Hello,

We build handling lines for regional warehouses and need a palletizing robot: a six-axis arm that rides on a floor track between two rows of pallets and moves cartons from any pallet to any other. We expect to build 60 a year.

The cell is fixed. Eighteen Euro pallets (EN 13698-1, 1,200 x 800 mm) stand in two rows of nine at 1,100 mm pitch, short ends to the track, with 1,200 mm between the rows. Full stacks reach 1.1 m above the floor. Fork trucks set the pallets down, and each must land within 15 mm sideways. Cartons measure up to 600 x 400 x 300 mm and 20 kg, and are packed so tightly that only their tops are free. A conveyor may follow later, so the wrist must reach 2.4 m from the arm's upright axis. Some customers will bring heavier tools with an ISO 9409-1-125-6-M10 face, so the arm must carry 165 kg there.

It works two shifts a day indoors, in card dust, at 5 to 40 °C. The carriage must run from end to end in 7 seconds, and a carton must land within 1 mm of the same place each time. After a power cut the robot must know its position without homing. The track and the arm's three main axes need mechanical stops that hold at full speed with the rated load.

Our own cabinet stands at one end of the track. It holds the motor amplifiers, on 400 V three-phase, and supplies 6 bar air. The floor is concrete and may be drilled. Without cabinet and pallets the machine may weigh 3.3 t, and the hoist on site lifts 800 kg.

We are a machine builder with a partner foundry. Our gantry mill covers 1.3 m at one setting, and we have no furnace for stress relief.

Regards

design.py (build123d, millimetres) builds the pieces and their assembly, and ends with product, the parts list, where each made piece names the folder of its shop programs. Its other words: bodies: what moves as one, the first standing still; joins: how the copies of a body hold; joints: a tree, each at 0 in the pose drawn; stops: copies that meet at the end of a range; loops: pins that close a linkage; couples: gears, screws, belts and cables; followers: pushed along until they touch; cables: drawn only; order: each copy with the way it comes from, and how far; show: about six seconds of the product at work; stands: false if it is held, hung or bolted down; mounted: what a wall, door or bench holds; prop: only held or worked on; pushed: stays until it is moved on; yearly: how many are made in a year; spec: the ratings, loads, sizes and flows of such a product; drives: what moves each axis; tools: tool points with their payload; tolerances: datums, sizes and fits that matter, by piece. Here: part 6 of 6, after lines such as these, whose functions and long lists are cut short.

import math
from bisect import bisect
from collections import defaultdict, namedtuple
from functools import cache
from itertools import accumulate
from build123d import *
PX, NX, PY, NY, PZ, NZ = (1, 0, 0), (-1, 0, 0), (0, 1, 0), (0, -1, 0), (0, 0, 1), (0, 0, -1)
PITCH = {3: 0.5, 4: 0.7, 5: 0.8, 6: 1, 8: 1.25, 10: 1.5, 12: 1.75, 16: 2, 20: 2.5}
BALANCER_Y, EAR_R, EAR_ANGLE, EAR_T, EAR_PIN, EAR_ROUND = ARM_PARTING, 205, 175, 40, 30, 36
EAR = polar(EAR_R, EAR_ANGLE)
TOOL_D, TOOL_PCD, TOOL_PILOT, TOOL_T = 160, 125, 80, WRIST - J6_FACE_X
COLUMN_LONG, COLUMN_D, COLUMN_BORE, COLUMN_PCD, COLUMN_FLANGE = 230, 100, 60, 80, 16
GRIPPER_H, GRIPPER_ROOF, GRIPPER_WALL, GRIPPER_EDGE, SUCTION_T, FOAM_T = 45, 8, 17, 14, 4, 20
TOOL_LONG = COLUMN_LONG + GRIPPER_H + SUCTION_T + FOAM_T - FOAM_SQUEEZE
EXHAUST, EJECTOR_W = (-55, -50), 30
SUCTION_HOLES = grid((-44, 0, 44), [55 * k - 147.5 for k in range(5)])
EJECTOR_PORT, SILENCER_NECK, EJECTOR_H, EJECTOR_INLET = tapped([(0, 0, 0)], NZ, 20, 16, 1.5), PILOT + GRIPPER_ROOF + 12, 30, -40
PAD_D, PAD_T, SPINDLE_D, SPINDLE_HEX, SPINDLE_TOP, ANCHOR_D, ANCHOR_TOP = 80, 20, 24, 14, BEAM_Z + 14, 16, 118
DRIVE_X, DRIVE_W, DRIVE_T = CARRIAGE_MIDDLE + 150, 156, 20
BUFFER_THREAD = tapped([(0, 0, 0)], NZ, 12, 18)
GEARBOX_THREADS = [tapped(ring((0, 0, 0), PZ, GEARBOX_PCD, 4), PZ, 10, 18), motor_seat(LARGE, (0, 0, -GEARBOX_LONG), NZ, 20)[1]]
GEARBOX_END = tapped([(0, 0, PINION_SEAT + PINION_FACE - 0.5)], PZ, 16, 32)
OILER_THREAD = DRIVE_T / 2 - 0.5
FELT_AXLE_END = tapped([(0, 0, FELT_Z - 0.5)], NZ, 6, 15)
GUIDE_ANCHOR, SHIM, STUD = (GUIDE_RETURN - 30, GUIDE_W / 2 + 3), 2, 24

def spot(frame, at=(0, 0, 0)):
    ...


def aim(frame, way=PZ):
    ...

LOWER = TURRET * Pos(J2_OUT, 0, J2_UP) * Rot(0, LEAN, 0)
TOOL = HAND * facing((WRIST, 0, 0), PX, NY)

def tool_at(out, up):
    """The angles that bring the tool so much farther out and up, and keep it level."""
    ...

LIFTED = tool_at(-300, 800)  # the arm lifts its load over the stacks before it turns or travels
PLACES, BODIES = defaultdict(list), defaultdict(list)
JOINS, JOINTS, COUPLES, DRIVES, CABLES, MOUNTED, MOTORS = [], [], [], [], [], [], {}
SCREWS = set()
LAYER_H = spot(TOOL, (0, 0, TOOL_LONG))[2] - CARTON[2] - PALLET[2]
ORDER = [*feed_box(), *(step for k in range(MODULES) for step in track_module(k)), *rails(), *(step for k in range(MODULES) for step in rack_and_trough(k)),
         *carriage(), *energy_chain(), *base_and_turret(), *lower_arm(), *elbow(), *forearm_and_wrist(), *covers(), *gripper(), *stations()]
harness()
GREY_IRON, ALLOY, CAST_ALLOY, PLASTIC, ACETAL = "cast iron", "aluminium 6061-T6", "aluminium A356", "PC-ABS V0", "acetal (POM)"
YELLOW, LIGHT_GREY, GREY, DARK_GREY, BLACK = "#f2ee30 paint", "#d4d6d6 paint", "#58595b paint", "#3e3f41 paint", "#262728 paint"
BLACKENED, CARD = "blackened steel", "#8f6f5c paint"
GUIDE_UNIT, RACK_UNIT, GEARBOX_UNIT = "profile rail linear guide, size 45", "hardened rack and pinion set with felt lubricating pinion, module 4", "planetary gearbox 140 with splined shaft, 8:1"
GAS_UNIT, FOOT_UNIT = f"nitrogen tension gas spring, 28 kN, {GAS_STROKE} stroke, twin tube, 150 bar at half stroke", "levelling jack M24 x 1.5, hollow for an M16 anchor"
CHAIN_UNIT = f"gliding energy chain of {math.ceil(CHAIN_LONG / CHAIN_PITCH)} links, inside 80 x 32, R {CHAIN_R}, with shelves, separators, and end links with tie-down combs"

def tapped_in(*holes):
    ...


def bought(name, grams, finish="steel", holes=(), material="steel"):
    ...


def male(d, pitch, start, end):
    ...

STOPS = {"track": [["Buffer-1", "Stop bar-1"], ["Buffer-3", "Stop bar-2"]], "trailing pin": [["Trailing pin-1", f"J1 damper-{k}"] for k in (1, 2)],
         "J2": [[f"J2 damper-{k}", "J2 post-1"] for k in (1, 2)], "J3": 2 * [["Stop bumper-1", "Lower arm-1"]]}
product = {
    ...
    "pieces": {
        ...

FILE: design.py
        "Gearbox": bought(GEARBOX_UNIT, 12500, DARK_GREY, GEARBOX_THREADS),
        "Gearbox output": bought(GEARBOX_UNIT, 4400, holes=[GEARBOX_END]),
        "Gearbox input": bought(GEARBOX_UNIT, 900),
        "Lubricator": bought("gas-driven oil lubricator, 125 ml", 260, "light grey plastic", material="PP") | male(12, 1, 0, -OILER_THREAD),
        "Felt pinion": bought(RACK_UNIT, 40, "light grey plastic", material="felt"),
        "Felt axle": bought("hollow mounting axle for a felt pinion", 190, "zinc steel") | {"threads": [*tapped_in(FELT_AXLE_END), *male(12, 1, -DRIVE_T, OILER_THREAD - DRIVE_T)["threads"]]},
        "Buffer": bought("emergency shock absorber with polyurethane head, 75 stroke, 1500 J", 1600, "zinc steel", [BUFFER_THREAD]),
        "Limit sensor": bought("inductive limit switch EN 50041, flush, range 20 mm, 24 V, two opening outputs", 240, "black plastic", material="PBT-GF30"),
        "Feed box": bought("junction box with sockets for the cabinet's cables and air", 2500, LIGHT_GREY, material=CAST_ALLOY),
        "Levelling foot": bought(FOOT_UNIT, 650, "zinc steel"),
        "Foot spindle": bought(FOOT_UNIT, 170, "zinc steel") | male(SPINDLE_D, 1.5, SPINDLE_TOP, PAD_T + SPINDLE_HEX),
        "Foot anchor": bought("bonded concrete anchor M16", 185, "zinc steel") | male(ANCHOR_D, PITCH[ANCHOR_D], ANCHOR_TOP, 0),
        "Floor anchor": bought("concrete anchor M12 with levelling washer", 35, "zinc steel") | male(12, 1.75, STUD, SHIM),
        "Lock nut": {"bought": "ISO4035 M24x1.5"},
        "Nut M16": {"bought": "ISO4032 M16"},
        "Nut M12": {"bought": "ISO4032 M12"},
        "Clinch nut": {"bought": "CLINCH M6"},
        "Trough screw": {"bought": "ISO7380 M8x16"},
        "Button screw": {"bought": "ISO7380 M6x12"},
        "Dowel": {"bought": "ISO2338 10x24"},
        "Stop dowel": {"bought": "ISO2338 20x40"},
        "Round locating pin": bought("hardened locating pin, round, head 20 g6, shank 12 n6", 64),
        "Flat-sided locating pin": bought("hardened locating pin, flat-sided, head 20 g6, shank 12 n6", 50),
        "Diamond dowel": bought("hardened locating pin, diamond, head 10 g6, shank 6 n6", 8),
        "Washer M5": bought("washer ISO 7094 M5", 4, "zinc steel"),
        "Washer M6": bought("washer ISO 7094 M6", 5, "zinc steel"),
        "Washer M8": bought("washer ISO 7094 M8", 13, "zinc steel"),
        "Washer M10": bought("washer ISO 7094 M10", 19, "zinc steel"),
        "Washer M16": bought("washer ISO 7094 M16", 87, "zinc steel"),
        "Pallet": bought("Euro pallet EN 13698-1", 25000, "#e8b088 paint", material="pine") | {"prop": True},
        "Stack": bought("full load of cartons", 180000, CARD, material="card") | {"prop": True},
        "Layer": bought("one layer of cartons", 48000, CARD, material="card") | {"prop": True},
        "Carton": bought("carton", 9000, CARD, material="card") | {"prop": True},
        "Energy chain": bought(CHAIN_UNIT, 8600, "light grey plastic", material="PA6-GF30"),
        "Chain end": bought(CHAIN_UNIT, 190, "light grey plastic", material="PA6-GF30"),
        **{f"Screw M{size}x{length}": {"bought": f"ISO4762 M{size}x{length}"} for size, length in sorted(SCREWS)},
    },
    "bodies": dict(BODIES),
    "joins": JOINS,
    "joints": JOINTS,
    "stops": [{"joint": joint["name"], "at": end, "between": pair} for joint in JOINTS for end, pair in zip(joint.get("range", ()), STOPS.get(joint["name"], ()))],
    "followers": [{"joint": "trailing pin", "between": ["Trailing pin-1", "Turret-1"], "pushed": True}],
    "loops": [{"between": ["balancer rod", "lower arm"], "at": spot(LOWER, (EAR[0], BALANCER_Y, EAR[1])), "axis": aim(LOWER, PY)}],
    "tolerances": {"together": [["Carriage plate", "Drive plate"], ["Base", "Slotted block"]]},  # each pair is screwed together, and then reamed for its two dowels
    "couples": COUPLES,
    "drives": DRIVES,  # the balancer takes up to 6,200 Nm off J2, which these ratings leave out
    "tools": [{"on": "Tool flange-1", "at": spot(TOOL), "payload_kg": 165}],
    # Rails, all from the cabinet through the feed box. The cabinet with its fuses, the cell's fence and light curtains, and the cables in the duct are left out
    # - 400 V three-phase from one amplifier for each motor: 15 A rated and 45 A peak for track, J1, J2 and J3, 8 A and 25 A for J4, J5 and J6. Each motor's power
    #   lead (4 x 2.5 mm2 large, 4 x 1.5 mm2 small) is a cable of its own through the chain, and ends at its power plug. Each amplifier trips on overload. The stop buttons at the cabinet and pendant cut the amplifiers in two channels.
    # - Earth: a core of each power lead to its plug's shell and motor, and wires of their own to the connector box and the track.
    # - 24 V, 6 A from seven brake outputs: a pair in each power lead; a brake closes when its output drops. The controller closes those of J2 and J3 after 5 s at rest.
    # - 5 V, 1 A from the encoder inputs: one encoder lead to each motor's signal plug and board, with RS-485; the fused 6 V battery box feeds each board's two latches and controller, which count turns without the mains.
    # - 24 V, 2 A for the two inductive limit sensors (each opens two safety inputs that stop the track, as a broken lead does), the user outlet, and the ejector's valve (output) and vacuum switch (input), by the signal cable.
    # - Air at 6 bar, by a hose through every joint to the coupling in the gripper's column, and on to the ejector.
    "cables": CABLES,
    "order": ORDER,
    "show": [{"move": LIFTED, "seconds": 1},
             {"move": {"track": -1000, "J1": 90, "J4": 20, "J6": 45}, "seconds": 1.1},
             {"move": {"track": -1950, "J1": 180, "J4": 0, "J6": 90, **tool_at(-350, 300)}, "seconds": 1.3},
             {"move": tool_at(-350, 3 - LAYER_H), "seconds": 1},
             {"move": LIFTED, "seconds": 1},
             {"move": {"track": 0, "J1": 0, "J6": 0}, "seconds": 2},
             {"move": {"J2": 0, "J3": 0, "J5": 0}, "seconds": 1}],
    "spec": {"grams": 2950000, "volts": 400, "mates": [["Tool flange-1", f"PCD {TOOL_PCD}"]],
             "flows": [{"of": "air", "bore": 2.5, "in": spot(TOOL, (*SUCTION_HOLES[7], TOOL_LONG - 5)), "out": spot(TOOL, (EXHAUST[0], EXHAUST[1] + EJECTOR_INLET, COLUMN_LONG + GRIPPER_ROOF + EJECTOR_H - 5))}]},
    "stands": False,
    "mounted": MOUNTED,
}
